Subject: Automatic cleaning line for stainless parts

Hello,

We supply finishing plant to makers of machined stainless valve and pump parts. Most of them still wash and passivate by hand, with uneven results and people leaning over hot baths. We want to offer an enclosed, automatic ultrasonic cleaning line with nine tanks and a dryer, and expect to sell twelve a year.

The sequence is fixed: wash, rinse, rinse; the same again; then citric passivation, rinse, rinse, and drying. Baths run at up to 80 °C and drying air at up to 100 °C. Both washes and the passivation need 28 kHz sound at 9 W per litre or more. A basket carries 30 kg of work, in racks up to 450 x 550 mm and 350 mm high, fully covered by the liquid. We need a basket every four minutes, with at least three minutes in each bath and ten in hot air.

The line must stand in a space 16.5 m long, 2.5 m wide and 3.2 m high, and weigh no more than 8 t filled and loaded. Baskets go on and come off at 500 to 750 mm above the floor. The site gives 380 V three-phase with neutral and earth from the ceiling, for a connected load of 66 kW, plus air at 6 bar, mains water, floor drains and roof extraction for vapour.

No oil or grease may reach the baths. Acid and alkaline waste must leave separately. People load baskets while the line works, so safety distances follow ISO 13855; the water connection follows EN 1717.

This is a middle-priced product. It will be built in a stainless sheet and tube shop, with no money for moulds or casting patterns and only a few fitters.

Regards

The designer's answer:

**What four minutes a basket demands**

Load, nine baths and unload make eleven stations, so every cycle holds ten moves. The work adds 300 kg when ten baskets hang at once. Empty baskets and lifting gear add about 185 kg, so the lift needs about 485 x 9.81 = 4.8 kN.

Two rows of tanks would shorten the line, but each row needs an enclosure 1.5 m deep and the space is 2.5 m wide. It has to be one straight row.

**One hoist or all baskets together**

A single travelling hoist is the obvious choice. At 118 mm/s up and down and 195 mm/s along, one move takes 6.0 + 4.3 + 6.0 s, then 8.5 s back over two stations: 24.8 s. Ten moves take 248 s, over the 240 s allowed. A faster hoist could keep up, but would leave hardly any rest in which to load.

A walking beam moves all baskets in one stroke. Two beams with vee hooks rise under the handle rods, carry every basket one 830 mm pitch, lower them, and return empty 55 mm lower. That takes about 21 s. Each basket is out of its bath for about 16 s, which leaves 224 s in it. The price is that every bath gets the same time.

The raised baskets' feet reach 1,220 mm, 160 mm above the tank rims. Each beam is 40 x 60 x 3 mm tube on guides 2,620 mm apart. Half of the 4.8 kN over its 8,110 mm is 0.29 N/mm, so the bending moment is 0.29 x 2,620² / 8 = 249 N m and the stress 27 MPa.

**Keeping two beams level**

Separate motors front and rear would need electronic synchronising. Instead one 1.5 kW brake motor drives the rear worm reducer, and a cross shaft from it drives the front one. Each turns a line shaft with four chain sprockets. At 60:1 and about 59 % efficiency, 885 W at 118 mm/s gives 7.5 kN against 4.8 kN.

The beams run on eight 30 mm guide shafts, in dry polymer liners, because greased bushings would hang beside the baths.

**A carriage on rails that aren't quite parallel**

The rails are welded 1,150 mm apart, and I expect several millimetres of error over 9.2 m. Flanged wheels on both rails would bind. Only the rear rail guides: a 5 mm bar stands 10 mm above it, and a 7 mm groove in each wheel straddles the bar. The same wheels run flat on the front rail.

About 1,000 kg moves. Accelerating at 0.5 m/s² takes 500 N, rolling drag at 3 % about 300 N, and sideways slip of the front wheels perhaps 270 N. The 0.75 kW motor, 30:1 reducer and 80 mm pinion give 2.8 kN.

**Baths, sound and water**

Each bath is 600 x 790 mm and 490 mm deep, 232 litres, except the last rinses, which are 25 mm deeper. The tanks are folded from 2.5 mm 316 sheet with welded ends. The frame is 304 tube, mostly 50 x 50 x 2. Three full tanks in a bay weigh about a tonne, so a prop between two bays carries about 5 kN and gets its own foot.

Forty 60 W transducers under each chemical bath give 2,400 / 232 = 10.3 W per litre. Each of these baths has a reservoir, pump and 5 µm filter. In each group the last rinse stands 25 mm higher and spills into the one before it, so water is used twice. Each group has its own drain header, which keeps acid from alkali.

**Ten minutes of hot air**

Drying in further tanks would take three stations, since ten minutes is two and a half cycles, and would lengthen beams and carriage. A mesh belt through a tunnel separates drying time from the cycle. The tunnel is 4.02 m from strip curtain to door, so 0.35 m/min gives 11.5 minutes. Two blowers with 9 kW heaters circulate the air.

A guillotine door closes the exit. Its 50 mm cylinder with a 20 mm rod lifts 1,649 mm² x 0.15 MPa = 247 N, against about 120 N of door. The door falls by its own weight and stays put when the safety circuit opens. A hand, or even a head, could be caught under a door that shuts down to the belt. So its steel stops 305 mm above the belt, where ISO 13854 asks for 300 mm for a head, and silicone strips hang from it to close the rest.

**Loading while the beams work**

Baskets enter from the front on driven rollers with their tops at 640 mm. A light curtain crosses the opening and stops lift and traverse, but not the rollers. The infeed runs while those rest, so a basket can pass without muting. Coded switches watch the six sliding sashes and the two unload doors. The service panels are fixed guards, each held by two screws.

**What twelve lines a year allow**

Laser cutting, folding, sawing and welding need no dedicated moulds, so panels, tanks and frames are drawn for them. Shafts, wheels and pinion are turned or cut from bar. Motors, reducers, bearings, chains, pumps, valves, heaters and generators are bought. Wheels, pinion and shaft couplings are carbon steel.

**Cables, assembly and service**

Most field cables run from the cabinet into a trunk along the rear. One hanging loop feeds the carriage. Barbed tails take hoses of 32 and 25 mm bore.

The frame is welded and levelled first. The drain headers go in next, then the tanks with their transducers bonded, the other pipework and the roller table. The carriage is built complete and rolled in from the open end before that wall is closed. Skins, cabinet and dryer follow. Rear panels open onto valves, heaters and filters, and the sashes lift out.

**Check against the request**

- Basket every four minutes, three minutes in each bath: met, 21 s for the transfer and 224 s immersed.
- Ten minutes in hot air: the time is met at 0.35 m/min if the whole tunnel is hot. The last metre has no blower of its own, so the air temperature along the tunnel and the dryness of real parts are to be tested. If that metre stays too cool, only 2.96 / 0.35 = 8.5 minutes count, and the belt must slow to 0.29 m/min.
- Racks: met. The tray is 507 x 647 mm inside, and a 350 mm rack lies about 63 mm under the liquid.
- 30 kg a basket: met, 4.8 of 7.5 kN in the lift.
- Sound: met, 10.3 W per litre. Its evenness is to be tested.
- Temperatures: to be tested. From 20 to 80 °C, a bath needs 232 x 4.19 x 60 / 6 kW = 2.7 h before losses, so heating must start well before the shift. With one of the six heated baths off in turn, each gets 5 kW on average. A cold 30 kg load takes 30 x 0.5 x 60 / 240 = 3.75 kW of it. The 1.25 kW left, and what heat the sound adds, must warm the basket's own steel and cover the losses of an open bath, so holding 80 °C isn't shown. This heat balance must be worked out before release. If it falls short, the tanks need lagging, and the heaters more power, for which the buyer must grant more than 66 kW.
- Space: met if lift and traverse stop within 0.18 s, 14.6 m long (15.0 m with the cabinet open), 2.36 m wide with the longer roller table and 2.87 m high. The 0.14 m left in width is no room for a fitter, so the rear panels need an aisle beyond it, which the buyer has yet to grant.
- Weight: not shown yet. I estimate 4.4 t dry, 2.5 t of liquid and 0.5 t of work, with baths, roller table and dryer all loaded: 7.4 t of 8 t. That leaves less than a tenth, so the weights of all parts must be added up first.
- Handling heights: met, 640 mm in and 575 mm out.
- 66 kW: open. Heaters 54, sound 7.2, motors 4.5 and controls 0.3 kW make 66 kW of ratings, and losses in motors and generators come on top. So while the sound runs, the controls keep one bath's 6 kW of heaters off in turn, which leaves 60 kW plus losses but less heat for the baths. Motors at only 60 % efficiency lose 4.5 / 0.6 - 4.5 = 3.0 kW and generators at 80 % lose 7.2 / 0.8 - 7.2 = 1.8 kW, which makes 64.8 kW at once. Those efficiencies are guesses, so the makers' input ratings must replace them before release, and it must still be measured. All that is connected comes to 66 + 3.0 + 1.8 = 70.8 kW, so the buyer must say whether the limit counts only what runs together.
- No oil or grease: not met yet. The eight lift chains pass 30 mm outside the baths with no drip trays under them, so they must be changed for chains that run dry, or get trays. Trays lie under the rack and the lift drive. The traverse reducer overhangs the edge of the passivation bath, and a tray 120 mm wide under the rack would leave 65 mm of it uncovered. So the rack's tray is 205 mm wide and reaches 20 mm beyond the reducer, wherever the carriage stands.
- Separate waste: met, three headers with three outfalls.
- Vapour: to be tested. The passivation bath is 2.3 m from the nearest of three exhaust stacks.
- ISO 13855: missed at two places. Stopping in 0.11 s asks for 2,000 x 0.11 = 220 mm. Handles and hooks keep 224 mm, but the first of the front lift posts, with its chain guard, passes 62 mm behind the curtain. This must be solved before hand-over: the curtain must stand 220 - 62 = 158 mm further out in a closed surround, and the roller table must grow as much, to 2.36 m overall width. The 0.11 s is an estimate without margin, so it must be measured before the curtain's place is fixed. The width left lasts up to 0.11 + 140 / 2,000 = 0.18 s. Front posts also pass less than 150 mm behind the sashes and unload doors, where 1,600 x 0.11 = 176 mm is asked, so these need locks that open only at standstill. On the sashes they must also prevent lifting out.
- EN 1717: met with a type BA preventer, if the chemicals used fall within its category.
- Price: not costed.

Acid vapour will also test the zinc on wheels and couplings and the blackened rack and pinion, which need regular inspection. At 6 bar a jammed dryer door would take 990 N at 38 mm from its face, which would bend its 1.2 mm skin, so its regulator is set to 1.5 bar. The 120 mm wide lug then puts 247 x 38 / (2 x 120) = 39 N mm on each millimetre of skin, or 163 MPa, and 304 yields at about 210 MPa.

The model below doesn't have the new curtain position, the locks and the dry-running chains or their trays yet, and it can't be released without them.

design.py (build123d, millimetres) builds the pieces and their assembly, and ends with product, the parts list, where each made piece names the folder of its shop programs. Part 1 of 6:

FILE: design.py
"""Nine-tank ultrasonic cleaning line with a walking-beam transfer, a roller infeed and a drying tunnel."""

import math

from build123d import *


# Enclosure. X runs along the line from the load bay, Y from the front to the back.
TUBE, WALL, HEAVY_WALL, SKIN = 50, 2, 3, 1.2
SEAMS = (0, 930, 3430, 5930, 8280, 9210)  # load bay, three tank modules, unload bay
LENGTH, DEPTH, HEIGHT = SEAMS[-1], 1500, 2410
POST_X = (TUBE / 2, *SEAMS[1:-1], LENGTH - TUBE / 2)
LEG, BASE, SILL, HEAD, FASCIA = 36, 100, 1085, 1885, 1900  # heights above the floor
MID = 675  # the plane in which the baskets travel
PANEL_GAP, SCREW_IN, ROOF_LIP = 3, 30, 12
END_SCREWS = (400, 1200, 2300)
SERVICE_SEAMS = (870, 2180, 3430, 4680, 5930, 7275, 8280, 9210)
SERVICE_TOP, SERVICE_DEPTH, HOOK_IN, PULL_IN, PULL_Z = 1075, 20, 150, 200, 860
STACK_X, STACK_Y, PLINTH, CONE = (1320, 3710, 8530), 475, (440, 340, 150), (310, 140, 305)
SERVICE_SCREW_IN, SERVICE_SCREW_Z = 60, 140
HINGE_STOP = 170
CABLE_PORT = (760, 330, 110)  # y, z and side of the port from the cabinet

# Windows
TRACK_BASE, TRACK_FIN, TRACK_DEPTH, TRACK_Y, WINDOW_GAP = 27, 20, 76, -4, 3  # the gap, all round, is packed and sealed
SASH_FACE, SASH_DEPTH, GLASS, REBATE = 70, 32, 5, 12
GLIDE, HEADROOM = 12, 10  # a sash stands 8 deep in the sill, so it lifts out
SASH_SLID = ((1065, 0), (0, 0), (0, 0))

# Stations and tanks
PITCH = 830
STATION_X = [425 + PITCH * k for k in range(11)]
TANK_X = STATION_X[1:-1]
TANK_W, TANK_D, TANK_T, WEIR_W = 600, 790, 2.5, 100
FLOOR, SEAT, LEVEL, DECK = 510, 575, 1000, 1060  # tank floor, basket seat, liquid and rim, the first three
BEARER_Y = 425  # from MID
HEATER_X, HEATER_Z, FILL_X, FILL_Z, RETURN_Z = 150, 543, 200, 880, 700
DRAIN_X, DRAIN_Y, OVERFLOW_X, OVERFLOW_Y = -200, 350, 351, 175
PROBE_X, FLOAT_X, PROBE_Y = -100, 100, 372
DN40, DN20 = 48.3, 26.9
TRUNK_Y, TRUNK_Z = 1400, 930

# Transfer
STROKE, LIFT_UP, LIFT_DOWN, OVERRUN = PITCH, 650, 60, 5  # the switches stop each axis OVERRUN short of its buffers
BEAM_Y, GUIDE_Y, RAIL_Y = 360, 480, 600  # from MID
BEAM_X, BEAM_TOP, HOOK_TOP, HOOK_VEE = (935, 9045), 1225, 1300, 35
HANDLE_X, HANDLE_D, BASKET_ROD, BASKET_D = 260, 12, 10, 650
HANDLE_Z = HOOK_TOP - HOOK_VEE + HANDLE_D / 2 * math.sqrt(2)
GUIDE_X = [1060 + 2620 * k for k in range(4)]
RAIL_TOP, WHEEL_D, DECK_T, AXLE_D, SHAFT_D = 1960, 100, 12, 25, 40
GUIDE_BAR_T, GUIDE_BAR_H, GUIDE_BAR_RISE = 5, 30, 10  # a flat bar on the rear running rail, and how far it stands above it
LARGE_BLOCK, SMALL_BLOCK = (SHAFT_D, 49, 184, 137, 54, 18, 14), (AXLE_D, 36, 140, 105, 38, 15, 10)  # UCP208, UCP205: bore, height, length, bolt span, width, foot, bolt
AXLE_Z = RAIL_TOP + WHEEL_D / 2
PLATE_Z = AXLE_Z + SMALL_BLOCK[1]
CARRIAGE_Z = PLATE_Z + DECK_T
SHAFT_Z = CARRIAGE_Z + LARGE_BLOCK[1]
AXLE_X, BLOCK_X, CHAIN_X, AXLE_BLOCK_Y, CHORD_Y = -130, -50, 75, 525, 315  # from a guide and from MID
LIFT_CHAIN, TABLE_CHAIN = (15.875, 19, 9), (12.7, 12, 7)  # ISO 606 10B and 08B: pitch, teeth, tooth width
CHAIN_SPAN, GUIDE_D, BUSHING, BUFFER = 960, 30, 123, 48
GUIDE_FOOT = BEAM_TOP - 10 - LIFT_DOWN - BUFFER
DRIVE_X, WORM_OFFSET, WORM_RATIO = 5005, 90, 60
MODULE, PINION_TEETH, RACK_H, RACK_X = 4, 20, 45, (5860, 6860)
PINION_X, PINION_Z = SEAMS[3], CARRIAGE_Z + TUBE + RACK_H - MODULE + MODULE * PINION_TEETH / 2

# Roller table
TABLE_X, TABLE_Y, TABLE_Z, TABLE_RAIL = (52, 798), (-680, 1120), (555, 655), 57
ROLLER_D, ROLLER_Z, ROLLER_PITCH = 38, 621, 100
ROLLER_Y = [-635 + ROLLER_PITCH * k for k in range(17)]
TABLE_DRIVE_Y, BASKET_SENSOR_Z = ROLLER_Y[-1] + ROLLER_PITCH, 675

# Dryer
DRYER_POST_X, DRYER_D, DRYER_TOP, DRYER_SKIRT = (9245, 10715, 12185, 13225), 2 * MID, 1448, 393
DRYER_LEG_X, EXIT_X, EXIT_TOP = (9245, 10180, 12185), 14130, 520
DRUM_D, DRUM_X, BELT_T, BELT_W, BELT_BEAM_Y = 154, (8440, 13960), 5, 700, 405
DRUM_Z = SEAT - BELT_T - DRUM_D / 2
BLOWER_X, HEATER_BOX_X, HEATER_BOX, AIR_Y = 610, 1155, (600, 500, 260), 550  # from the bay's first post
PORTAL_TOP, PORTAL_D, DOOR_LIFT, CYLINDER_X = 2670, 1100, 780, 13315

# Control cabinet
CABINET_X, CABINET_D, CABINET_TOP, DOOR_DEPTH = (-400, -6), 850, 1950, 20
DESK_X, DESK_Z, DESK_DEPTH = (-397, -8), (1005, 1740), 12
DESK_COLUMNS, DESK_LAMP_Z, DESK_ROWS = (-325, -240, -155), 1660, (1598, 1520, 1442)
SCREEN_AT, BUTTON_Z, BUTTON_X, BUZZER_AT = (-213, 1298), 1122, (-345, -270, -195, -55), (-270, 1045)
TOWER_AT, CONDUIT_AT, LEAD_AT = (-180, 100), (-210, 775), (-305, 100)
CONDUIT_BOW, CONDUIT_TOP = (-212, 900, 2500), (-175, 935, 3050)
PLATE_X, DIN_Z, DUCT_Z = -40, (1760, 1520, 1310, 1090, 830, 580), (1625, 1415, 1200, 680)

X, Y, Z = Vector(1, 0, 0), Vector(0, 1, 0), Vector(0, 0, 1)
SUBTRACT = Mode.SUBTRACT
HALF = TUBE / 2
SIDES = (-1, 1)


# ---------------------------------------------------------------- features


def around(size, middle=0):
    return middle - size / 2, middle + size / 2


def brick(x, y, z, mode=Mode.ADD):
    """A block between the limits x, y and z."""
    with Locations([tuple(sum(span) / 2 for span in (x, y, z))]):
        Box(*(abs(b - a) for a, b in (x, y, z)), mode=mode)


def rod(d, start, way, length, mode=Mode.ADD):
    with Locations(Plane(start, z_dir=way)):
        Cylinder(d / 2, length, align=(Align.CENTER, Align.CENTER, Align.MIN), mode=mode)


def holes(d, starts, way, depth):
    if starts := list(starts):
        with Locations([Plane(start, z_dir=way).location for start in starts]):
            Cylinder(d / 2, depth, align=(Align.CENTER, Align.CENTER, Align.MIN), mode=SUBTRACT)


def blind_thread(d, pitch, start, way, depth):
    """A tapped blind hole with its drilled core and the drill's point."""
    core = round(d - pitch + 0.01, 1)
    floor = depth + 2 * pitch
    turned([(0, 0), (d / 2, 0), (d / 2, depth), (core / 2, depth), (core / 2, floor), (0, floor + 0.3 * core)], start, way, SUBTRACT)


def prism(plane, points, length, mode=Mode.ADD, radius=0):
    """An outline on a plane, extruded along the plane's normal."""
    with BuildSketch(plane) as outline:
        Polygon(*points, align=None)
        if radius:
            fillet(outline.vertices(), radius)
    extrude(outline.sketch, length, dir=plane.z_dir, mode=mode)


def slab(plane, width, height, radius, length, mode=Mode.ADD):
    """A rectangle with round corners about a plane's origin, extruded along its normal."""
    with BuildSketch(plane) as outline:
        RectangleRounded(width, height, radius)
    extrude(outline.sketch, length, mode=mode)


def turned(profile, start=(0, 0, 0), way=Z, mode=Mode.ADD):
    """A profile of (radius, length) revolved about the axis from start along way."""
    frame = Plane(start, z_dir=way)
    with BuildSketch(Plane(start, x_dir=frame.x_dir, z_dir=-frame.y_dir)) as half:
        Polygon(*profile, align=None)
    revolve(half.sketch, Axis(start, way), mode=mode)


def hexagon(across_flats, start, way, length, mode=Mode.ADD):
    with BuildSketch(Plane(start, z_dir=way)) as outline:
        RegularPolygon(across_flats / 2, 6, major_radius=False)
    extrude(outline.sketch, length, mode=mode)


def box_tube(way, length, width=TUBE, height=TUBE, wall=WALL):
    """Rectangular tube from the origin along way; its width lies level."""
    with BuildSketch(Plane((0, 0, 0), x_dir=Y if way == X else X, z_dir=way)) as section:
        RectangleRounded(width, height, 1.5 * wall)
        RectangleRounded(width - 2 * wall, height - 2 * wall, 0.5 * wall, mode=SUBTRACT)
    extrude(section.sketch, length)


def round_tube(d, wall, start, way, length):
    rod(d, start, way, length)
    rod(d - 2 * wall, start, way, length, SUBTRACT)


def flange(root, out, up, length, height, t, lip=0):
    """A flange bent at right angles, inside radius t. root is the middle of the flat's outer edge; a lip turns back in."""
    straight = height - 2 * t * bool(lip)
    with BuildSketch(Plane(root, x_dir=out, z_dir=out.cross(up))) as section:
        with BuildLine():
            CenterArc((0, 2 * t), 2 * t, -90, 90)
            CenterArc((0, 2 * t), t, -90, 90)
            Polyline((2 * t, 2 * t), (2 * t, straight), (t, straight), (t, 2 * t))
            Line((0, 0), (0, t))
        make_face()
    extrude(section.sketch, length / 2, both=True)
    if lip:
        flange(root + out * 2 * t + up * straight, up, -out, length, lip, t)


def pan(x, y, z, base, sides, t, lip=0):
    """Folded sheet in the box x, y, z: flat on the face that looks along base, with a flange on each of sides."""
    spans = [list(x), list(y), list(z)]
    ends = lambda way: next((k, int(c > 0)) for k, c in enumerate(way) if c)
    for side in sides:
        k, end = ends(side)
        spans[k][end] -= (2 * end - 1) * 2 * t
    b, b_end = ends(base)
    height, outer = spans[b][1] - spans[b][0], spans[b][b_end]
    spans[b] = [outer, outer - (2 * b_end - 1) * t]
    brick(*spans)
    for side in sides:
        k, end = ends(side)
        root = [outer if i == b else spans[i][end] if i == k else sum(spans[i]) / 2 for i in range(3)]
        flange(Vector(*root), side, -base, spans[3 - b - k][1] - spans[3 - b - k][0], height, t, lip)


def slots(width, travel, middles, plane, depth, upright=False):
    """Slotted holes about points of a plane, in which a screw can be set by travel."""
    with BuildSketch(plane) as outline:
        with Locations(middles):
            SlotCenterToCenter(travel, width, rotation=90 * upright)
    extrude(outline.sketch, depth, mode=SUBTRACT)


def snap_neck(width, height, grip):
    """The part of a panel device behind the panel (z < 0): a neck with a ramped catch on two sides."""
    for side in SIDES:
        prism(Plane.XZ.offset(-5), [(side * width / 2, -grip), (side * (width / 2 + 0.7), -grip), (side * width / 2, -grip - 4), (side * (width / 2 - 2), -grip - 4), (side * (width / 2 - 2), -grip)], 10)
    brick(around(width), around(height), (-grip - 5, 0))


def snap_barrel(d, grip, length):
    """The round barrel of a panel device (z < 0), with its catch."""
    turned([(0, 0), (d / 2, 0), (d / 2, -grip), (d / 2 + 0.7, -grip), (d / 2, -grip - 4), (d / 2, -length), (0, -length)])


# ---------------------------------------------------------------- parts list

PIECES, PLACES, BODY_OF = {}, {}, {}


def at(x=0, y=0, z=0, turn=(0, 0, 0)):
    return Location((x, y, z), turn)


def toward(point, way):
    """The place of a screw or fitting whose own +Z looks along way."""
    return Plane(point, z_dir=way).location


def made(material="stainless steel 304", finish="brushed stainless steel", **words):
    return {"material": material, "finish": finish, **words}


def bought(name, finish="stainless steel", material="stainless steel 304", **words):
    return {"bought": name, "finish": finish, "material": material, **words}


def thread(d, pitch, start, way, length, male=False):
    return {"male": male, "d": d, "pitch": pitch, "from": tuple(start), "to": tuple(Vector(start) + way * length)}


def part(name, kind, places, body="frame"):
    """Lists copies of a piece: where each stands, and the body that carries it (one for all, or one each)."""
    PIECES[name] = kind if "bought" in kind else {"folder": name.lower().replace(" ", "_"), **kind}
    for k, place in enumerate(places):
        PLACES.setdefault(name, []).append(place)
        BODY_OF[f"{name}-{len(PLACES[name])}"] = body if isinstance(body, str) else body[k]


def copies(name, shape):
    return [Compound.cast(shape.wrapped.Moved(place.wrapped)) for place in PLACES[name]]


STAINLESS = made()
ACID_PROOF = made("stainless steel 316")
FLIP_X, FLIP_Y, FLIP_Z = (180, 0, 0), (0, 180, 0), (0, 0, 180)


# ---------------------------------------------------------------- fasteners

HEX_HEADS = {8: (13, 5.3), 10: (16, 6.4), 12: (18, 7.5), 14: (21, 8.8)}
SOCKET_HEADS = {6: (10, 6, 5), 8: (13, 8, 6)}


def hex_bolt(d, length):
    with BuildPart() as bolt:
        hexagon(HEX_HEADS[d][0], (0, 0, 0), Z, HEX_HEADS[d][1])
        rod(d, (0, 0, 0), -Z, length)
    return bolt.part


def cap_screw(d, length):
    head, height, key = SOCKET_HEADS[d]
    with BuildPart() as screw:
        turned([(0, -length), (d / 2, -length), (d / 2, 0), (head / 2, 0), (head / 2, height), (0, height)])
        hexagon(key, (0, 0, height), -Z, 0.55 * height, SUBTRACT)
    return screw.part


def round_head_screw(d, length, head, height):
    with BuildPart() as screw:
        turned([(0, -length), (d / 2, -length), (d / 2, 0), (head / 2, 0), (head / 2, 0.25 * height), (0.3 * head, height), (0, height)])
    return screw.part


def nut(d, across_flats, height):
    with BuildPart() as body:
        hexagon(across_flats, (0, 0, 0), Z, height)
        rod(d, (0, 0, 0), Z, height, SUBTRACT)
    return body.part


def plain_pin(d, length, way):
    with BuildPart() as pin:
        rod(d, (0, 0, 0), way, length)
    return pin.part


def ring(outside, bore, length):
    with BuildPart() as sleeve:
        round_tube(outside, (outside - bore) / 2, (0, 0, 0), Z, length)
    return sleeve.part


def plain_block(x, y, z):
    with BuildPart() as body:
        brick(x, y, z)
    return body.part


def standard(name):
    return {"bought": name, "finish": "stainless steel"}


PANEL_SCREW, TAPPING_PILOT, SCREW_HOLE, KEY_HOLE = standard("TAPPING 4.8x13"), 3.8, 5.5, 15  # the last lets a screw head and its driver through a tube's far wall
BUTTON_SCREW, LUG_T = standard("ISO7380 M5x8"), 6


def make_panel_screw():
    return round_head_screw(4.8, 13, 9.1, 4)


def make_button_screw():
    return round_head_screw(5, 8, 9.5, 2.75)


# ---------------------------------------------------------------- frame: TIG-welded 304 tube

BAYS = [(a + HALF, b - HALF) for a, b in zip(POST_X, POST_X[1:])]  # between the posts
SHORT, LONG, MIDDLE = (BAYS[k][1] - BAYS[k][0] for k in (0, 1, 3))
SIZE_OF = {SHORT: "Short", LONG: "Long", MIDDLE: "Middle"}
FRAME_FOOT = BASE + TUBE
INNER_Y = 2 * MID - HALF
LAMP_Z = (1320, 1898)
FOOT_T, BRACE, BRACE_SPARE = 16, 30, 20
FASCIA_RISE = HEIGHT - HEAD - 2 * TUBE


def screw_row(length):
    """Panel screws along a rail: at its ends, and on both sides of a long bay's seam."""
    return [SCREW_IN, length - SCREW_IN] + [length / 2 - SCREW_IN, length / 2 + SCREW_IN] * (length > 2000)


def window_screw_row(length):
    return [200, length / 2, length - 200]


def plain_tube(way, length, *section):
    with BuildPart() as tube:
        box_tube(way, length, *section)
    return tube.part


def bay_rail(length):
    """A rail between two posts, drilled for panel screws in front and on top. Where no panel uses them, the holes vent the weld."""
    with BuildPart() as rail:
        box_tube(X, length)
        holes(TAPPING_PILOT, [(x, -HALF, 0) for x in screw_row(length)], Y, WALL)
        holes(TAPPING_PILOT, [(x, 0, HALF) for x in screw_row(length)], -Z, WALL)
    return rail.part


def window_rail(length):
    with BuildPart() as rail:
        box_tube(X, length)
        holes(TAPPING_PILOT, [(x, -HALF, 0) for x in screw_row(length)], Y, WALL)
        holes(SCREW_HOLE, [(x, 0, -HALF) for x in window_screw_row(length)], Z, WALL)
        holes(KEY_HOLE, [(x, 0, HALF) for x in window_screw_row(length)], -Z, WALL)
    return rail.part


def make_post():
    with BuildPart() as post:
        box_tube(Z, HEIGHT - LEG)
        holes(TAPPING_PILOT, [(-HALF, 0, z - LEG) for z in END_SCREWS], X, WALL)
    return post.part


def make_inner_post():
    with BuildPart() as post:
        box_tube(Z, HEIGHT - TUBE - FRAME_FOOT)
        holes(TAPPING_PILOT, [(0, -HALF, z - FRAME_FOOT) for z in LAMP_Z], Y, WALL)
    return post.part


def make_short_rail():
    return bay_rail(SHORT)


def make_middle_rail():
    return bay_rail(MIDDLE)


def make_long_rail():
    return bay_rail(LONG)


def make_middle_window_rail():
    return window_rail(MIDDLE)


def make_long_window_rail():
    return window_rail(LONG)


def make_cross_tube():
    return plain_tube(Y, DEPTH - 2 * TUBE)


def make_prop():
    return plain_tube(Z, DECK - TANK_T - FRAME_FOOT)


def make_middle_bearer():
    return plain_tube(X, MIDDLE, TUBE, 100, HEAVY_WALL)


def make_long_bearer():
    return plain_tube(X, LONG, TUBE, 100, HEAVY_WALL)


def make_running_rail():
    return plain_tube(X, LENGTH / 2, TUBE, TUBE, HEAVY_WALL)


def make_guide_bar():
    """Alone guides the carriage sideways. It is stitch-welded to the rear rail's inner face along its foot, and in the flare of the rail's corner, below the running face."""
    return plain_block((0, LENGTH / 2), (-GUIDE_BAR_T, 0), (GUIDE_BAR_RISE - GUIDE_BAR_H, GUIDE_BAR_RISE))


def brace(run, rise):
    """A slanting tube between two level faces."""
    lean, length = math.atan2(run, rise), math.hypot(run, rise)
    with BuildPart() as tube:
        box_tube(X, length + 2 * BRACE_SPARE, BRACE, BRACE)
        for x, sign in ((BRACE_SPARE, 1), (BRACE_SPARE + length, -1)):
            split(bisect_by=Plane((x, 0, 0), z_dir=(sign * math.cos(lean), 0, sign * math.sin(lean))))
    return tube.part


def leaning(foot, way, run, rise):
    """The place of a brace that stands on foot and leans along way."""
    along = (way * run + Z * rise).normalized()
    return Plane(Vector(foot) - along * BRACE_SPARE, x_dir=along, z_dir=Z * run - way * rise).location


def make_fascia_brace():
    return brace(FASCIA_RISE, FASCIA_RISE)


def make_leg():
    return plain_tube(Z, BASE - LEG)


def make_foot_plate():
    with BuildPart() as plate:
        brick(around(TUBE), around(TUBE), (0, FOOT_T))
        holes(16, [(0, 0, 0)], Z, FOOT_T)
    return plate.part


def make_levelling_foot():
    with BuildPart() as foot:
        turned([(0, 0), (24, 0), (24, 5), (12, 9), (8, 9), (8, 70), (0, 70)])
    return foot.part


def make_foot_nut():
    return nut(16, 24, 8)


def feet(spots):
    part("Foot plate", STAINLESS, [at(x, y, LEG - FOOT_T) for x, y in spots])
    part("Levelling foot", bought("levelling foot M16 x 60", grams=220, threads=[thread(16, 2, (0, 0, 9), Z, 61, male=True)]), [at(x, y) for x, y in spots])
    part("Foot nut", standard("ISO4035 M16"), [at(x, y, LEG - FOOT_T - 8) for x, y in spots])


OUTER_POSTS = [(x, y) for y in (HALF, DEPTH - HALF) for x in POST_X]
part("Post", STAINLESS, [at(x, y, LEG, (0, 0, 0 if x == POST_X[0] else 180 if x == POST_X[-1] else -90 if y < MID else 90)) for x, y in OUTER_POSTS])
feet(OUTER_POSTS)
for k, (left, right) in enumerate(BAYS):
    size = SIZE_OF[right - left]
    part(f"{size} rail", STAINLESS, [at(left, y, z - HALF, FLIP_X) for y, z in ((HALF, FRAME_FOOT), (DEPTH - HALF, FRAME_FOOT), (DEPTH - HALF, SILL))])
    part(f"{size} rail", STAINLESS, [at(left, HALF, HEIGHT - HALF)] + [at(right, DEPTH - HALF, z, FLIP_Z) for z in (SILL + HALF, HEIGHT - HALF)])
    if size == "Short":
        part("Short rail", STAINLESS, [at(left, HALF, HEAD + HALF)] + [at(left, HALF, SILL - HALF, FLIP_X)] * (k > 0))
    else:
        part(f"{size} window rail", STAINLESS, [at(left, HALF, HEAD + HALF), at(left, HALF, SILL - HALF, FLIP_X)])
        part(f"{size} bearer", STAINLESS, [at(left, MID + side * BEARER_Y, DECK - TANK_T - 50) for side in SIDES])
        # A third bearer behind the rear running rail, and two braces over the front one, keep the rack in mesh and the load off the sashes.
        part(f"{size} bearer", STAINLESS, [at(left, INNER_Y, RAIL_TOP - 50)])
        part("Fascia brace", STAINLESS, [leaning((x - side * (FASCIA_RISE + 45), HALF, HEAD + TUBE), X * side, FASCIA_RISE, FASCIA_RISE) for x, side in zip((left, right), SIDES)])
part("Cross tube", STAINLESS, [at(x, TUBE, z) for z in (BASE + HALF, HEIGHT - HALF) for x in POST_X])
part("Cross tube", STAINLESS, [at(sum(bay) / 2, TUBE, HEIGHT - HALF) for bay in BAYS[1:3]])  # under the seams of the roof panels that carry a stack
part("Inner post", STAINLESS, [at(x, INNER_Y, FRAME_FOOT) for x in POST_X])
TANK_PROPS = [(x, MID + side * BEARER_Y) for x in POST_X[1:-1] for side in SIDES]  # up to 5 kN on each with full tanks, so each has its own foot
part("Prop", STAINLESS, [at(x, y, FRAME_FOOT) for x, y in [*TANK_PROPS, (POST_X[0], MID + BEARER_Y)]])
part("Leg", STAINLESS, [at(x, y, LEG) for x, y in TANK_PROPS])
feet(TANK_PROPS)
part("Running rail", STAINLESS, [at(x, MID + side * RAIL_Y, RAIL_TOP - HALF) for side in SIDES for x in (0, LENGTH / 2)])
part("Guide bar", STAINLESS, [at(x, MID + RAIL_Y - HALF, RAIL_TOP) for x in (0, LENGTH / 2)])


# ---------------------------------------------------------------- panels

PANEL_TOP = HEIGHT - ROOF_LIP
REAR_ROWS = (SILL + HALF, HEIGHT - HALF)
FASCIA_ROWS = (HEAD + HALF, HEIGHT - HALF)
# Each panel: its left edge, width and size, and whether its outer post is on its right.
PANELS = [(a + k * (b - a) / count, (b - a) / count, SIZE_OF[right - left], k == 1 or b == LENGTH)
          for a, b, (left, right) in zip(SEAMS, SEAMS[1:], BAYS) for count in [1 + (b - a > 2000)] for k in range(count)]
PANEL_WIDTH = {size: width for _, width, size, _ in PANELS}


def panel_screws(size):
    """The two screw columns of a panel, from its middle."""
    half = PANEL_WIDTH[size] / 2
    return (TUBE + SCREW_IN - half, half - HALF - SCREW_IN) if size == "Short" else (HALF + SCREW_IN - half, half - SCREW_IN)


def wall_panel(size, bottom, rows):
    with BuildPart() as panel:
        brick(around(PANEL_WIDTH[size] - PANEL_GAP), around(SKIN), (0, PANEL_TOP - bottom))
        holes(SCREW_HOLE, [(x, -SKIN, z - bottom) for x in panel_screws(size) for z in rows], Y, 2 * SKIN)
    return panel.part


def roof_panel(size, stack=None):
    with BuildPart() as panel:
        pan(around(PANEL_WIDTH[size] - PANEL_GAP), around(DEPTH + 4 * SKIN), (SKIN - ROOF_LIP, SKIN), Z, (-Y, Y), SKIN)
        holes(SCREW_HOLE, [(x, side * (DEPTH / 2 - HALF), 0) for x in panel_screws(size) for side in SIDES], Z, SKIN)
        if stack is not None:
            left, width, _, flipped = next(p for p in PANELS if 0 < STACK_X[stack] - p[0] < p[1])
            sign = -1 if flipped else 1
            holes(CONE[0] - 30, [(sign * (STACK_X[stack] - left - width / 2), sign * (STACK_Y - DEPTH / 2), 0)], Z, SKIN)
    return panel.part


def make_short_fascia():
    return wall_panel("Short", FASCIA, FASCIA_ROWS)


def make_middle_fascia():
    return wall_panel("Middle", FASCIA, FASCIA_ROWS)


def make_long_fascia():
    return wall_panel("Long", FASCIA, FASCIA_ROWS)


def make_short_rear_panel():
    return wall_panel("Short", SILL, REAR_ROWS)


def make_middle_rear_panel():
    return wall_panel("Middle", SILL, REAR_ROWS)


def make_long_rear_panel():
    return wall_panel("Long", SILL, REAR_ROWS)


def make_short_roof():
    return roof_panel("Short")


def make_middle_roof():
    return roof_panel("Middle")


def make_long_roof():
    return roof_panel("Long")


def make_first_stack_roof():
    return roof_panel("Long", 0)


def make_second_stack_roof():
    return roof_panel("Long", 1)


def make_third_stack_roof():
    return roof_panel("Short", 2)


for left, width, size, flipped in PANELS:
    middle, turn = left + width / 2, FLIP_Z if flipped else (0, 0, 0)
    stack = [name for name, x in zip(("First", "Second", "Third"), STACK_X) if 0 < x - left < width]
    part(f"{size} fascia", STAINLESS, [at(middle, -SKIN / 2, FASCIA, turn)])
    part(f"{size} rear panel", STAINLESS, [at(middle, DEPTH + SKIN / 2, SILL, turn)])
    part(f"{stack[0]} stack roof" if stack else f"{size} roof", STAINLESS, [at(middle, DEPTH / 2, HEIGHT, turn)])
    for x in (middle + (-u if flipped else u) for u in panel_screws(size)):
        part("Panel screw", PANEL_SCREW, [toward((x, -SKIN, z), -Y) for z in FASCIA_ROWS] + [toward((x, DEPTH + SKIN, z), Y) for z in REAR_ROWS]
             + [toward((x, y, HEIGHT + SKIN), Z) for y in (HALF, DEPTH - HALF)])

END_WINDOW_Y, END_WINDOW_Z, DRYER_PORT = (190, 1160), (1490, 1860), (TRUNK_Y, TRUNK_Z + 45, 80)


def end_panel_screws():
    holes(SCREW_HOLE, [(0, y, z) for y in (HALF, DEPTH - HALF) for z in END_SCREWS], X, SKIN)


def make_load_end_panel():
    with BuildPart() as panel:
        brick((0, SKIN), (0, DEPTH), (FRAME_FOOT + 3, HEIGHT))
        end_panel_screws()
        slab(Plane((0, *CABLE_PORT[:2]), z_dir=X), CABLE_PORT[2], CABLE_PORT[2], 10, SKIN, SUBTRACT)
    return panel.part


def make_unload_end_panel():
    with BuildPart() as panel:
        brick((0, SKIN), (0, DEPTH), (BASE, HEIGHT))
        end_panel_screws()
        brick((0, SKIN), END_WINDOW_Y, (DRYER_SKIRT - 20, DRYER_TOP - TUBE), SUBTRACT)  # mouth of the tunnel
        brick((0, SKIN), END_WINDOW_Y, END_WINDOW_Z, SUBTRACT)
        slab(Plane((0, *DRYER_PORT[:2]), z_dir=X), DRYER_PORT[2], DRYER_PORT[2], 10, SKIN, SUBTRACT)  # dryer cables
    return panel.part


def make_end_pane():
    with BuildPart() as pane:
        brick((0, GLASS), (END_WINDOW_Y[0] - 20, END_WINDOW_Y[1] + 20), (END_WINDOW_Z[0] - 20, END_WINDOW_Z[1] + 20))
    return pane.part


def square_grommet(side, grip):
    """Lines a square port in sheet that lies between x = -grip and 0."""
    with BuildPart() as grommet:
        slab(Plane.YZ, side, side, 10, -grip)
        for x, t in ((0, 3), (-grip, -3)):
            slab(Plane.YZ.offset(x), side + 2, side + 2, 11, t)
        slab(Plane.YZ.offset(3), side - 8, side - 8, 6, -grip - 6, SUBTRACT)
    return grommet.part


def make_end_grommet():
    return square_grommet(DRYER_PORT[2], SKIN)


part("End grommet", bought("cable grommet 80 x 80", "black rubber", "rubber EPDM"), [at(LENGTH + SKIN, *DRYER_PORT[:2])])
part("Load end panel", STAINLESS, [at(-SKIN)])
part("Unload end panel", STAINLESS, [at(LENGTH)])
part("End pane", bought("toughened glass 5 mm, 1010 x 410", "clear", "glass"), [at(LENGTH - GLASS)])
part("Panel screw", PANEL_SCREW, [toward((x, y, z), way) for x, way in ((-SKIN, -X), (LENGTH + SKIN, X)) for y in (HALF, DEPTH - HALF) for z in END_SCREWS])

PULL, PULL_NECK = (110, 38), (100, 28)
SERVICE_WIDTHS = [b - a for a, b in zip(SERVICE_SEAMS, SERVICE_SEAMS[1:])]
SERVICE_NAMES = ("First service panel", *["Service panel"] * 3, "Wide service panel", "Narrow service panel", "Unload service panel")
TONGUE_Y = -8.5


def service_panel(width, vented=False):
    """Hangs on two pointed hooks. Its two screws go in only when it is seated, and make it a fixed guard."""
    with BuildPart() as panel:
        pan(around(width - PANEL_GAP), (-SERVICE_DEPTH, 0), (BASE, SERVICE_TOP), -Y, (-X, X, -Z, Z), SKIN)
        for side in SIDES:
            brick(around(PULL_NECK[0] + 0.4, side * (width / 2 - PULL_IN)), (-SERVICE_DEPTH, 0), around(PULL_NECK[1] + 0.4, PULL_Z), SUBTRACT)
            brick(around(15, side * (width / 2 - HOOK_IN)), around(5.6, TONGUE_Y), (SERVICE_TOP - SKIN, SERVICE_TOP), SUBTRACT)
            holes(SCREW_HOLE + 1, [(side * (width / 2 - SERVICE_SCREW_IN), -SERVICE_DEPTH, SERVICE_SCREW_Z)], Y, SKIN)
        if vented:
            with BuildSketch(Plane.XZ.offset(SERVICE_DEPTH)) as vents:
                with Locations((0, 480)):
                    with GridLocations(30, 230, 22, 3):
                        Rectangle(8, 160)
            extrude(vents.sketch, -SKIN, mode=SUBTRACT)
    return panel.part


def make_first_service_panel():
    return service_panel(SERVICE_WIDTHS[0])


def make_service_panel():
    return service_panel(SERVICE_WIDTHS[1])


def make_wide_service_panel():
    return service_panel(SERVICE_WIDTHS[4])


def make_narrow_service_panel():
    return service_panel(SERVICE_WIDTHS[5])


def make_unload_service_panel():
    return service_panel(SERVICE_WIDTHS[6])


def make_generator_panel():
    return service_panel(SERVICE_SEAMS[0], vented=True)


def make_panel_hook():
    back, front = TONGUE_Y + 2.5, TONGUE_Y - 2.5
    with BuildPart() as hook:
        prism(Plane.YZ.offset(-1.5), [(0, -30), (0, 0), (back, 0), (back, 3), (TONGUE_Y, 8), (front, 3), (front, 0), (-15, 0), (-15, -12)], 3)
    return hook.part


def make_panel_standoff():
    with BuildPart() as standoff:
        rod(16, (0, 0, 0), -Z, SERVICE_DEPTH - SKIN)
        holes(5, [(0, 0, 0)], -Z, 10)
    return standoff.part


def flush_pull(grip):
    with BuildPart() as pull:
        slab(Plane.XY, *PULL, 4, 2)
        snap_neck(*PULL_NECK, grip)
        brick(around(PULL_NECK[0]), around(PULL_NECK[1]), (-15, 0))
        slab(Plane.XY.offset(2), PULL_NECK[0] - 6, PULL_NECK[1] - 6, 3, -15, SUBTRACT)
    return pull.part


def make_flush_pull():
    return flush_pull(SKIN)


FACING_FRONT = (90, 0, 0)  # a panel device's +Z to the front, its Y up
FRONT_ROW = list(zip(SERVICE_NAMES, SERVICE_SEAMS, SERVICE_WIDTHS))
REAR_ROW = [("Generator panel", 0, SERVICE_SEAMS[0]), *FRONT_ROW]  # for valves, heaters, filters and generators
for row, y, turn in ((FRONT_ROW, 0, (0, 0, 0)), (REAR_ROW, DEPTH, FLIP_Z)):
    for name, left, width in row:
        place = at(left + width / 2, y, 0, turn)
        part(name, STAINLESS, [place])
        part("Panel hook", STAINLESS, [place * at(side * (width / 2 - HOOK_IN), 0, SERVICE_TOP - SKIN) for side in SIDES])
        part("Flush pull", bought("snap-in flush pull 110 x 38", "chrome", "ABS"), [place * at(side * (width / 2 - PULL_IN), -SERVICE_DEPTH, PULL_Z, FACING_FRONT) for side in SIDES])
        screws = [place * at(side * (width / 2 - SERVICE_SCREW_IN), -SERVICE_DEPTH, SERVICE_SCREW_Z, FACING_FRONT) for side in SIDES]
        part("Panel standoff", bought("weld-on standoff 16 x 19, M5", threads=[thread(5, 0.8, (0, 0, 0), -Z, 10)]), [screw * at(z=-SKIN) for screw in screws])
        part("Button screw", BUTTON_SCREW, screws)


# ---------------------------------------------------------------- exhaust stacks

CONE_T, CONE_BORE, CONE_RADIUS = 1, 110, 6


def make_stack_plinth():
    with BuildPart() as plinth:
        pan(around(PLINTH[0]), around(PLINTH[1]), (0, PLINTH[2]), Z, (-X, X, -Y, Y), SKIN)
        holes(CONE[0] - 30, [(0, 0, PLINTH[2])], -Z, SKIN)
    return plinth.part


def cone_mandrel():
    """The cone's inside as (radius, depth), from its small end."""
    foot, top, height = CONE
    return [(CONE_BORE / 2, 0), (top / 2, 0), (foot / 2, height)]


def make_exhaust_cone():
    bore, corner, rim = cone_mandrel()
    slant = math.atan2(rim[0] - corner[0], rim[1])
    outer_corner = (corner[0] + CONE_T * math.tan(math.pi / 4 - slant / 2), -CONE_T)
    outer_rim = (rim[0] + CONE_T * math.cos(slant), rim[1] - CONE_T * math.sin(slant))
    with BuildPart() as cone:
        with BuildSketch(Plane.XZ):
            with BuildLine():
                FilletPolyline(bore, corner, rim, radius=CONE_RADIUS)
                FilletPolyline((bore[0], -CONE_T), outer_corner, outer_rim, radius=CONE_RADIUS + CONE_T)
                Line(bore, (bore[0], -CONE_T))
                Line(rim, outer_rim)
            make_face()
        revolve(axis=Axis.Z)
    return cone.part


part("Stack plinth", STAINLESS, [at(x, STACK_Y, HEIGHT + SKIN) for x in STACK_X])
part("Exhaust cone", STAINLESS, [at(x, STACK_Y, HEIGHT + SKIN + PLINTH[2] + CONE[2], FLIP_X) for x in STACK_X])


# ---------------------------------------------------------------- windows: mitred aluminium profiles

BRONZE = made("aluminium 6063-T6", "#6f5e3e anodised aluminium")
PROFILE_T, PANE_IN = 2, SASH_FACE - REBATE + 2  # the pane lies in a 2 mm bed of silicone
CHANNEL = (TRACK_DEPTH - 3 * PROFILE_T) / 2
CHANNEL_IN = WINDOW_GAP + TRACK_BASE  # from the steel to a channel's floor
SASH_H = HEAD - SILL - 2 * CHANNEL_IN - GLIDE - HEADROOM
PULL_FROM_EDGE, CUP_D, SASH_STOP = 40, 28, 60
GUARD_SWITCH, SASH_SWITCH_Z = (25, 13, 88), 1700


def track_section():
    """Outline and hollow of the two-channel track, as (depth, height)."""
    top, t = TRACK_BASE + TRACK_FIN, PROFILE_T
    fins = [(y + u, z) for y in (TRACK_DEPTH - t, TRACK_DEPTH / 2 - t / 2, 0) for u, z in ((t, TRACK_BASE), (t, top), (0, top), (0, TRACK_BASE))]
    return [(0, 0), (TRACK_DEPTH, 0), *fins[1:-1]], [(t, t), (TRACK_DEPTH - t, t), (TRACK_DEPTH - t, TRACK_BASE - t), (t, TRACK_BASE - t)]


def sash_section():
    """Outline and hollow of the sash profile with its glazing groove."""
    half, groove, floor, t = SASH_DEPTH / 2, GLASS / 2 + 0.1, SASH_FACE - REBATE, PROFILE_T
    outline = [(-half, 0), (half, 0), (half, SASH_FACE), (groove, SASH_FACE), (groove, floor), (-groove, floor), (-groove, SASH_FACE), (-half, SASH_FACE)]
    hollow = [(t - half, t), (half - t, t), (half - t, SASH_FACE - t), (groove + t, SASH_FACE - t), (groove + t, floor - t), (-groove - t, floor - t), (-groove - t, SASH_FACE - t), (t - half, SASH_FACE - t)]
    return outline, hollow


def mitred(section, length, pilots=()):
    outline, hollow = section
    with BuildPart() as bar:
        prism(Plane.YZ.offset(-length / 2), outline, length)
        prism(Plane.YZ.offset(-length / 2), hollow, length, SUBTRACT)
        for side in SIDES:
            split(bisect_by=Plane((side * length / 2, 0, 0), z_dir=(-side, 0, -1)))
        holes(TAPPING_PILOT, [(x, HALF - TRACK_Y, 0) for x in pilots], Z, PROFILE_T)
    return bar.part


def sash_width(opening):
    return opening / 2 - CHANNEL_IN + SASH_FACE / 2


def track(opening):
    return mitred(track_section(), opening - 2 * WINDOW_GAP, [x - opening / 2 for x in window_screw_row(opening)])


def make_long_track():
    return track(LONG)


def make_middle_track():
    return track(MIDDLE)


def make_jamb():
    return mitred(track_section(), HEAD - SILL - 2 * WINDOW_GAP)


def make_long_sash_rail():
    return mitred(sash_section(), sash_width(LONG))


def make_middle_sash_rail():
    return mitred(sash_section(), sash_width(MIDDLE))


def make_sash_stile():
    return mitred(sash_section(), SASH_H)


def make_pull_stile():
    with BuildPart() as stile:
        add(make_sash_stile())
        holes(CUP_D, [(0, -SASH_DEPTH / 2, PULL_FROM_EDGE)], Y, PROFILE_T)
    return stile.part


def pane(opening):
    with BuildPart() as glass:
        brick(around(sash_width(opening) - 2 * PANE_IN), around(GLASS), around(SASH_H - 2 * PANE_IN))
    return glass.part


def make_long_pane():
    return pane(LONG)


def make_middle_pane():
    return pane(MIDDLE)


def make_sash_glide():
    return plain_block(around(550), around(24), (0, GLIDE))


def make_window_packer():
    return ring(40, 6, WINDOW_GAP)


def make_sash_stop():
    """Keeps the inner sash's finger cup from going behind the outer sash."""
    return plain_block((0, SASH_STOP), around(24), around(30))


def make_finger_cup():
    with BuildPart() as cup:
        snap_barrel(CUP_D - 0.4, PROFILE_T, 11)
        rod(CUP_D + 6, (0, 0, 0), Z, 1.5)
        holes(CUP_D - 4, [(0, 0, 1.5)], -Z, 11)
    return cup.part


def make_sash_switch():
    return plain_block(*map(around, GUARD_SWITCH))


def make_sash_magnet():
    return make_sash_switch()


def make_sash_pull():
    with BuildPart() as pull:
        slab(Plane.XY, 18, 70, 4, 4)
        slab(Plane.XY, 8, 40, 3, 14)
    return pull.part


def make_window_screw():
    return make_panel_screw()


# The left sash runs in the outer channel. Each sash has a magnet inside its closing stile, which a safety switch on the jamb reads through the aluminium.
SASHES, GUARD_PLUGS = [], []  # body, place and range of each sash; where each safety switch's leads leave it, and which way
CHANNEL_Y = {side: TRACK_Y + TRACK_DEPTH / 2 + side * (CHANNEL + PROFILE_T) / 2 for side in SIDES}
for window, ((left, right), slid) in enumerate(zip(BAYS[1:-1], SASH_SLID), 1):
    opening, middle = right - left, (left + right) / 2
    size, width, z = SIZE_OF[opening], sash_width(opening), SILL + CHANNEL_IN + GLIDE + SASH_H / 2
    inside = opening - 2 * CHANNEL_IN
    part(f"{size} track", BRONZE, [at(middle, TRACK_Y, SILL + WINDOW_GAP), at(middle, TRACK_Y, HEAD - WINDOW_GAP, FLIP_Y)])
    part("Jamb", BRONZE, [at(x, TRACK_Y, (SILL + HEAD) / 2, (0, turn, 0)) for x, turn in ((left + WINDOW_GAP, 90), (right - WINDOW_GAP, -90))])
    part("Window packer", bought("window packer 40 x 3", "grey plastic", "PP"), [at(left + u, HALF, level) for level in (SILL, HEAD - WINDOW_GAP) for u in window_screw_row(opening)])
    part("Window screw", PANEL_SCREW, [toward((left + u, HALF, level), way) for level, way in ((SILL - WALL, -Z), (HEAD + WALL, Z)) for u in window_screw_row(opening)])
    part("Sash glide", bought("self-adhesive glide strip 24 x 12, 550 mm", "#5a4c32 plastic", "PA6"), [at(middle + (k - 1.5) * inside / 4, y, SILL + CHANNEL_IN) for y in CHANNEL_Y.values() for k in range(4)])
    part("Sash stop", bought("self-adhesive sash stop 60 x 24 x 30", "black rubber", "rubber EPDM"), [at(left + CHANNEL_IN, CHANNEL_Y[1], z)])
    free = inside - width
    for side, moved in zip(SIDES, slid):
        body = f"{'left' if side < 0 else 'right'} sash {window}"
        x, y = middle + side * free / 2 + moved, CHANNEL_Y[side]
        part(f"{size} sash rail", BRONZE, [at(x, y, z - SASH_H / 2), at(x, y, z + SASH_H / 2, FLIP_Y)], body)
        for u in SIDES:
            part("Pull stile" if side == u == 1 else "Sash stile", BRONZE, [at(x + u * width / 2, y, z, (0, -90 * u, 0))], body)
        part(f"{size} pane", bought(f"toughened glass 5 mm, {width - 2 * PANE_IN:.0f} x {SASH_H - 2 * PANE_IN:.0f}", "clear", "glass"), [at(x, y, z)], body)
        grip = at(x + width / 2 - PULL_FROM_EDGE, y - SASH_DEPTH / 2, z, FACING_FRONT)
        if side < 0:
            part("Sash pull", bought("self-adhesive sash pull", "chrome", "zinc"), [grip], body)
        else:
            part("Finger cup", bought("snap-in finger cup 28", "#6f5e3e plastic", "ABS"), [grip], body)
        part("Sash magnet", bought("coded magnet for a safety switch", "grey plastic", "PBT-GF30", grams=50),
             [at(x + side * (width / 2 - PROFILE_T - GUARD_SWITCH[0] / 2), y + SASH_DEPTH / 2 - PROFILE_T - GUARD_SWITCH[1] / 2, SASH_SWITCH_Z)], body)
        spot = Vector(middle + side * (inside - GUARD_SWITCH[0]) / 2, y + CHANNEL / 2 + PROFILE_T + GUARD_SWITCH[1] / 2, SASH_SWITCH_Z)
        part("Sash switch", bought("coded magnetic safety switch 24 V, two contacts", "grey plastic", "PBT-GF30", grams=60), [at(*spot)])
        GUARD_PLUGS.append((spot + X * GUARD_SWITCH[0] / 2, X) if side < 0 else (spot + Y * GUARD_SWITCH[1] / 2, Y))
        SASHES.append((body, (x, y, z), [middle - free / 2 + SASH_STOP * (side > 0) - x, middle + free / 2 - x]))


# ---------------------------------------------------------------- doors: folded trays on weld-on hinges

DOOR_T, HINGE_OUT = 2, DOOR_DEPTH + 6  # sheet, and from the frame to the pin
UNLOAD_PINS, UNLOAD_HINGE_Z = [(SEAMS[-2] + 15, -HINGE_OUT), (LENGTH - 35, -HINGE_OUT)], (1200, 1790)
UNLOAD_DOOR_W, UNLOAD_DOOR_H = (UNLOAD_PINS[1][0] - UNLOAD_PINS[0][0]) / 2 - 6, HEAD - SILL - 10
UNLOAD_PULL_OUT, LATCH_OUT = 380, 370  # from the pins

HINGE = bought(f"weld-on stainless hinge 50 mm with a stop at {HINGE_STOP} degrees", "black paint")


def make_hinge_block():
    with BuildPart() as block:
        for side in SIDES:
            brick((0, 20), (-3, HINGE_OUT), (side * 10, side * 25))
            rod(12, (0, 0, side * 10), Z * side, 15)
        brick((8, 20), (6, HINGE_OUT), around(20))
        rod(5, (0, 0, -10), Z, 20)
    return block.part


def make_hinge_leaf():
    with BuildPart() as leaf:
        rod(12, (0, 0, -9.9), Z, 19.8)
        brick((-8, 0), (2, 6), around(19.8))
        brick((-26, -8), (2, 6), around(50))
        holes(5.1, [(0, 0, -10)], Z, 20)
    return leaf.part


def door(width, height, handle=None):
    """A door that hangs to -X of its hinge pins, with a hole for its handle, if any, so far from them."""
    with BuildPart() as leaf:
        pan((-4 - width, -4), (HINGE_OUT - DOOR_DEPTH, HINGE_OUT), around(height), -Y, (-X, X, -Z, Z), DOOR_T)
        if handle:
            brick(around(PULL_NECK[1] + 0.4, -handle), (0, 10), around(PULL_NECK[0] + 0.4), SUBTRACT)
    return leaf.part


def hang(name, body, pin, turn, levels, handle=0, ajar=0):
    """Hangs a door on the upright through pin; turn takes it from the front wall to its own. Gives the place of its handle."""
    shut = lambda z: at(*pin, z) * Rot(*turn)
    swung = lambda z: shut(z) * Rot(0, 0, ajar)
    middle = (levels[0] + levels[-1]) / 2
    part(name, STAINLESS, [swung(middle)], body)
    part("Hinge block", HINGE, [shut(z) for z in levels])
    part("Hinge leaf", HINGE, [swung(z) for z in levels], body)
    return swung(middle) * at(-handle, HINGE_OUT - DOOR_DEPTH, 0, (90, 0, 90))


def make_unload_door():
    return door(UNLOAD_DOOR_W, UNLOAD_DOOR_H, UNLOAD_PULL_OUT)


def make_unload_leaf():
    return door(UNLOAD_DOOR_W, UNLOAD_DOOR_H)


def make_door_switch():
    width, thickness, length = GUARD_SWITCH
    return plain_block(around(length), (0, thickness), around(width))


def make_door_magnet():
    width, _, length = GUARD_SWITCH
    return plain_block(around(length), (DOOR_T - DOOR_DEPTH, 0), around(width))


def make_door_pull():
    return flush_pull(DOOR_T)


UNLOAD_PULL = hang("Unload door", "unload door", UNLOAD_PINS[0], FLIP_Y, UNLOAD_HINGE_Z, UNLOAD_PULL_OUT, HINGE_STOP)
hang("Unload leaf", "unload leaf", UNLOAD_PINS[1], (0, 0, 0), UNLOAD_HINGE_Z)
part("Door pull", bought("snap-in flush pull 110 x 38, black", "black plastic", "ABS"), [UNLOAD_PULL], "unload door")
LATCH_Z = HEAD - GUARD_SWITCH[0] / 2
for name, pin, side in zip(("Unload door", "Unload leaf"), UNLOAD_PINS, SIDES):
    spot = Vector(pin[0] - side * LATCH_OUT, 0, LATCH_Z)
    part("Door switch", bought("coded magnetic safety switch 24 V, two contacts, with magnetic latch 30 N", "grey plastic", "PBT-GF30", grams=90), [at(*spot)])
    part("Door magnet", bought("coded latch magnet 30 N", "grey plastic", "PBT-GF30", grams=90), [PLACES[name][0] * at(-LATCH_OUT, HINGE_OUT, side * (LATCH_Z - sum(UNLOAD_HINGE_Z) / 2))], name.lower())
    GUARD_PLUGS.append((spot + Y * GUARD_SWITCH[1], Y))


def make_tube_lamp():
    length = LAMP_Z[1] - LAMP_Z[0]
    with BuildPart() as lamp:
        brick(around(26), (-2, 0), (-9, length + 9))
        brick(around(26), (-14, 0), (10, length - 10))
        rod(30, (0, -26, 10), Z, length - 20)
        holes(SCREW_HOLE, [(0, 0, z) for z in (0, length)], -Y, 2)
    return lamp.part


part("Tube lamp", bought("sealed LED tube lamp 24 V 9 W, 600 mm", "white plastic", "PC", grams=300), [at(x, INNER_Y - HALF, LAMP_Z[0]) for x in POST_X[1:-1]])
part("Panel screw", PANEL_SCREW, [toward((x, INNER_Y - HALF - 2, z), -Y) for x in POST_X[1:-1] for z in LAMP_Z])


# ---------------------------------------------------------------- light curtain across the load bay, behind its two posts
#
# It stops the lift and the traverse only. The infeed runs while they rest, so a basket passes it without muting.
# ISO 13855: 14 mm resolution and 0.11 s to stop ask for 220 mm; the handles and hooks come no nearer than 224, and the front chains have guards.
# But the first front lift post's guard passes 62 behind the curtain, so the curtain must still move 158 further out.

CURTAIN_X, CURTAIN_Y, CURTAIN_Z, CURTAIN_BAR = (POST_X[0] - 12, POST_X[1] + 12), 66, (670, 1870), 28  # the backs of its bars, its plane, its two screws


def make_curtain_lug():
    with BuildPart() as lug:
        brick(around(LUG_T), (TUBE - CURTAIN_Y, 12), around(40))
        holes(5, [(-LUG_T / 2, 0, 0)], X, LUG_T)
    return lug.part


def make_light_curtain():
    length = CURTAIN_Z[1] - CURTAIN_Z[0]
    with BuildPart() as bar:
        brick((0, 3), around(CURTAIN_BAR), (-10, length + 10))
        brick((0, CURTAIN_BAR), around(CURTAIN_BAR), (15, length - 15))
        holes(SCREW_HOLE, [(0, 0, z) for z in (0, length)], X, 3)
    return bar.part


for x, way, turn in zip(CURTAIN_X, (1, -1), ((0, 0, 0), FLIP_Z)):
    part("Curtain lug", STAINLESS, [at(x - LUG_T / 2 * way, CURTAIN_Y, z) for z in CURTAIN_Z])
    part("Light curtain", bought("safety light curtain 24 V, 1170 mm, resolution 14 mm, sender or receiver", "anodised aluminium", "aluminium 6063-T6", grams=1000), [at(x, CURTAIN_Y, CURTAIN_Z[0], turn)])
    part("Button screw", BUTTON_SCREW, [toward((x + 3 * way, CURTAIN_Y, z), X * way) for z in CURTAIN_Z])


# ---------------------------------------------------------------- tanks: folded 316 troughs with an overflow compartment

TANK_BACK = TANK_D / 2 + TANK_T
TANK_UNDER, TANK_H = FLOOR - TANK_T, DECK - FLOOR
WASH_X, WARM_RINSE_X, COLD_RINSE_X = TANK_X[0::3], TANK_X[1::3], TANK_X[2::3]
HEATED_X = sorted(WASH_X + WARM_RINSE_X)
RIM_X = (-345, PITCH - 347)
HEADER_X, HEADER_L, DRAIN_L = -400, 3 * PITCH, 2300  # from a wash tank; each module drains by itself, so acid and lye never meet
SPILL_X, DUMP_X, OUTFALL_X = -20, -120, 1790  # on the drain header: from the reservoir's spill and from its valve, and to the floor drain
HEADER_W = 100  # of the drain header
VALVE_L, FILL_VALVE_L, CHECK_VALVE_L, NIPPLE_L = 150, 90, 90, 50
CASCADE = 25  # a last rinse stands so much higher than the one that it spills into
COVER_X, COVER_Y, COVER_H, COVER_PORT = 275, (-365, 295), 100, (50, -65)  # under the transducers
STANDOFFS = [(side * (COVER_X - 20), y) for side in SIDES for y in (COVER_Y[0] + 45, COVER_Y[1] - 45)]
BORE_40, BORE_20, TAIL_D, SMALL_TAIL_D, HOSE_WALL = 42, 21, 32, 25, 4
SEAT_GUIDE_X, SEAT_PLAY, STUD_L, STUD_FOOT = HANDLE_X - 20, 5, 12, (20, 1)
TRANSDUCER_X, TRANSDUCER_Y = [100 * k for k in range(-2, 3)], [MID + 80 * k for k in range(-4, 4)]


def trough(heated):
    with BuildPart() as tank:
        pan((-TANK_W / 2, TANK_W / 2 + WEIR_W), around(2 * TANK_BACK), (0, TANK_H), -Z, (-Y, Y), TANK_T)
        holes(BORE_40, [(DRAIN_X, DRAIN_Y, 0), (OVERFLOW_X, OVERFLOW_Y, 0)], Z, TANK_T)
        holes(BORE_20, [(FILL_X, TANK_BACK, FILL_Z - TANK_UNDER)], -Y, TANK_T)
        if heated:
            holes(30, [(side * HEATER_X, TANK_BACK, HEATER_Z - TANK_UNDER) for side in SIDES], -Y, TANK_T)
            holes(BORE_40, [(0, TANK_BACK, RETURN_Z - TANK_UNDER)], -Y, TANK_T)
    return tank.part


def make_heated_trough():
    return trough(True)


def make_rinse_trough():
    return trough(False)


def tank_wall(width, height, radius, t=TANK_T):
    """A cross wall whose lower corners follow a trough's bends."""
    with BuildPart() as wall:
        with BuildSketch(Plane.YZ) as outline:
            Rectangle(width, height, align=(Align.CENTER, Align.MIN))
            fillet(outline.vertices().group_by(Axis.Y)[0], radius)
        extrude(amount=t)
    return wall.part


def make_tank_end():
    return tank_wall(2 * TANK_BACK, TANK_H, 2 * TANK_T)


def make_weir():
    return tank_wall(TANK_D, LEVEL - FLOOR, TANK_T)


def make_high_weir():
    """Its weep hole empties the overflow compartment with the tank."""
    with BuildPart() as weir:
        add(tank_wall(TANK_D, LEVEL + CASCADE - FLOOR, TANK_T))
        brick((0, TANK_T), around(6), (0, 4), SUBTRACT)
    return weir.part


def make_tank_rim():
    with BuildPart() as rim:
        brick(RIM_X, around(2 * BEARER_Y), (0, TANK_T))
        slab(Plane(((WEIR_W - 5) / 2, -20, 0)), TANK_W + WEIR_W - 5, TANK_D - 40, 5, TANK_T, SUBTRACT)  # open over the overflow too, for cleaning
        holes(10.5, [(x, PROBE_Y, 0) for x in (PROBE_X, FLOAT_X)], Z, TANK_T)
    return rim.part


def make_basket_seat():
    with BuildPart() as seat:
        pan((-50, 0), around(BASKET_D - 50), (0, SEAT - FLOOR), Z, (X,), TANK_T)
    return seat.part
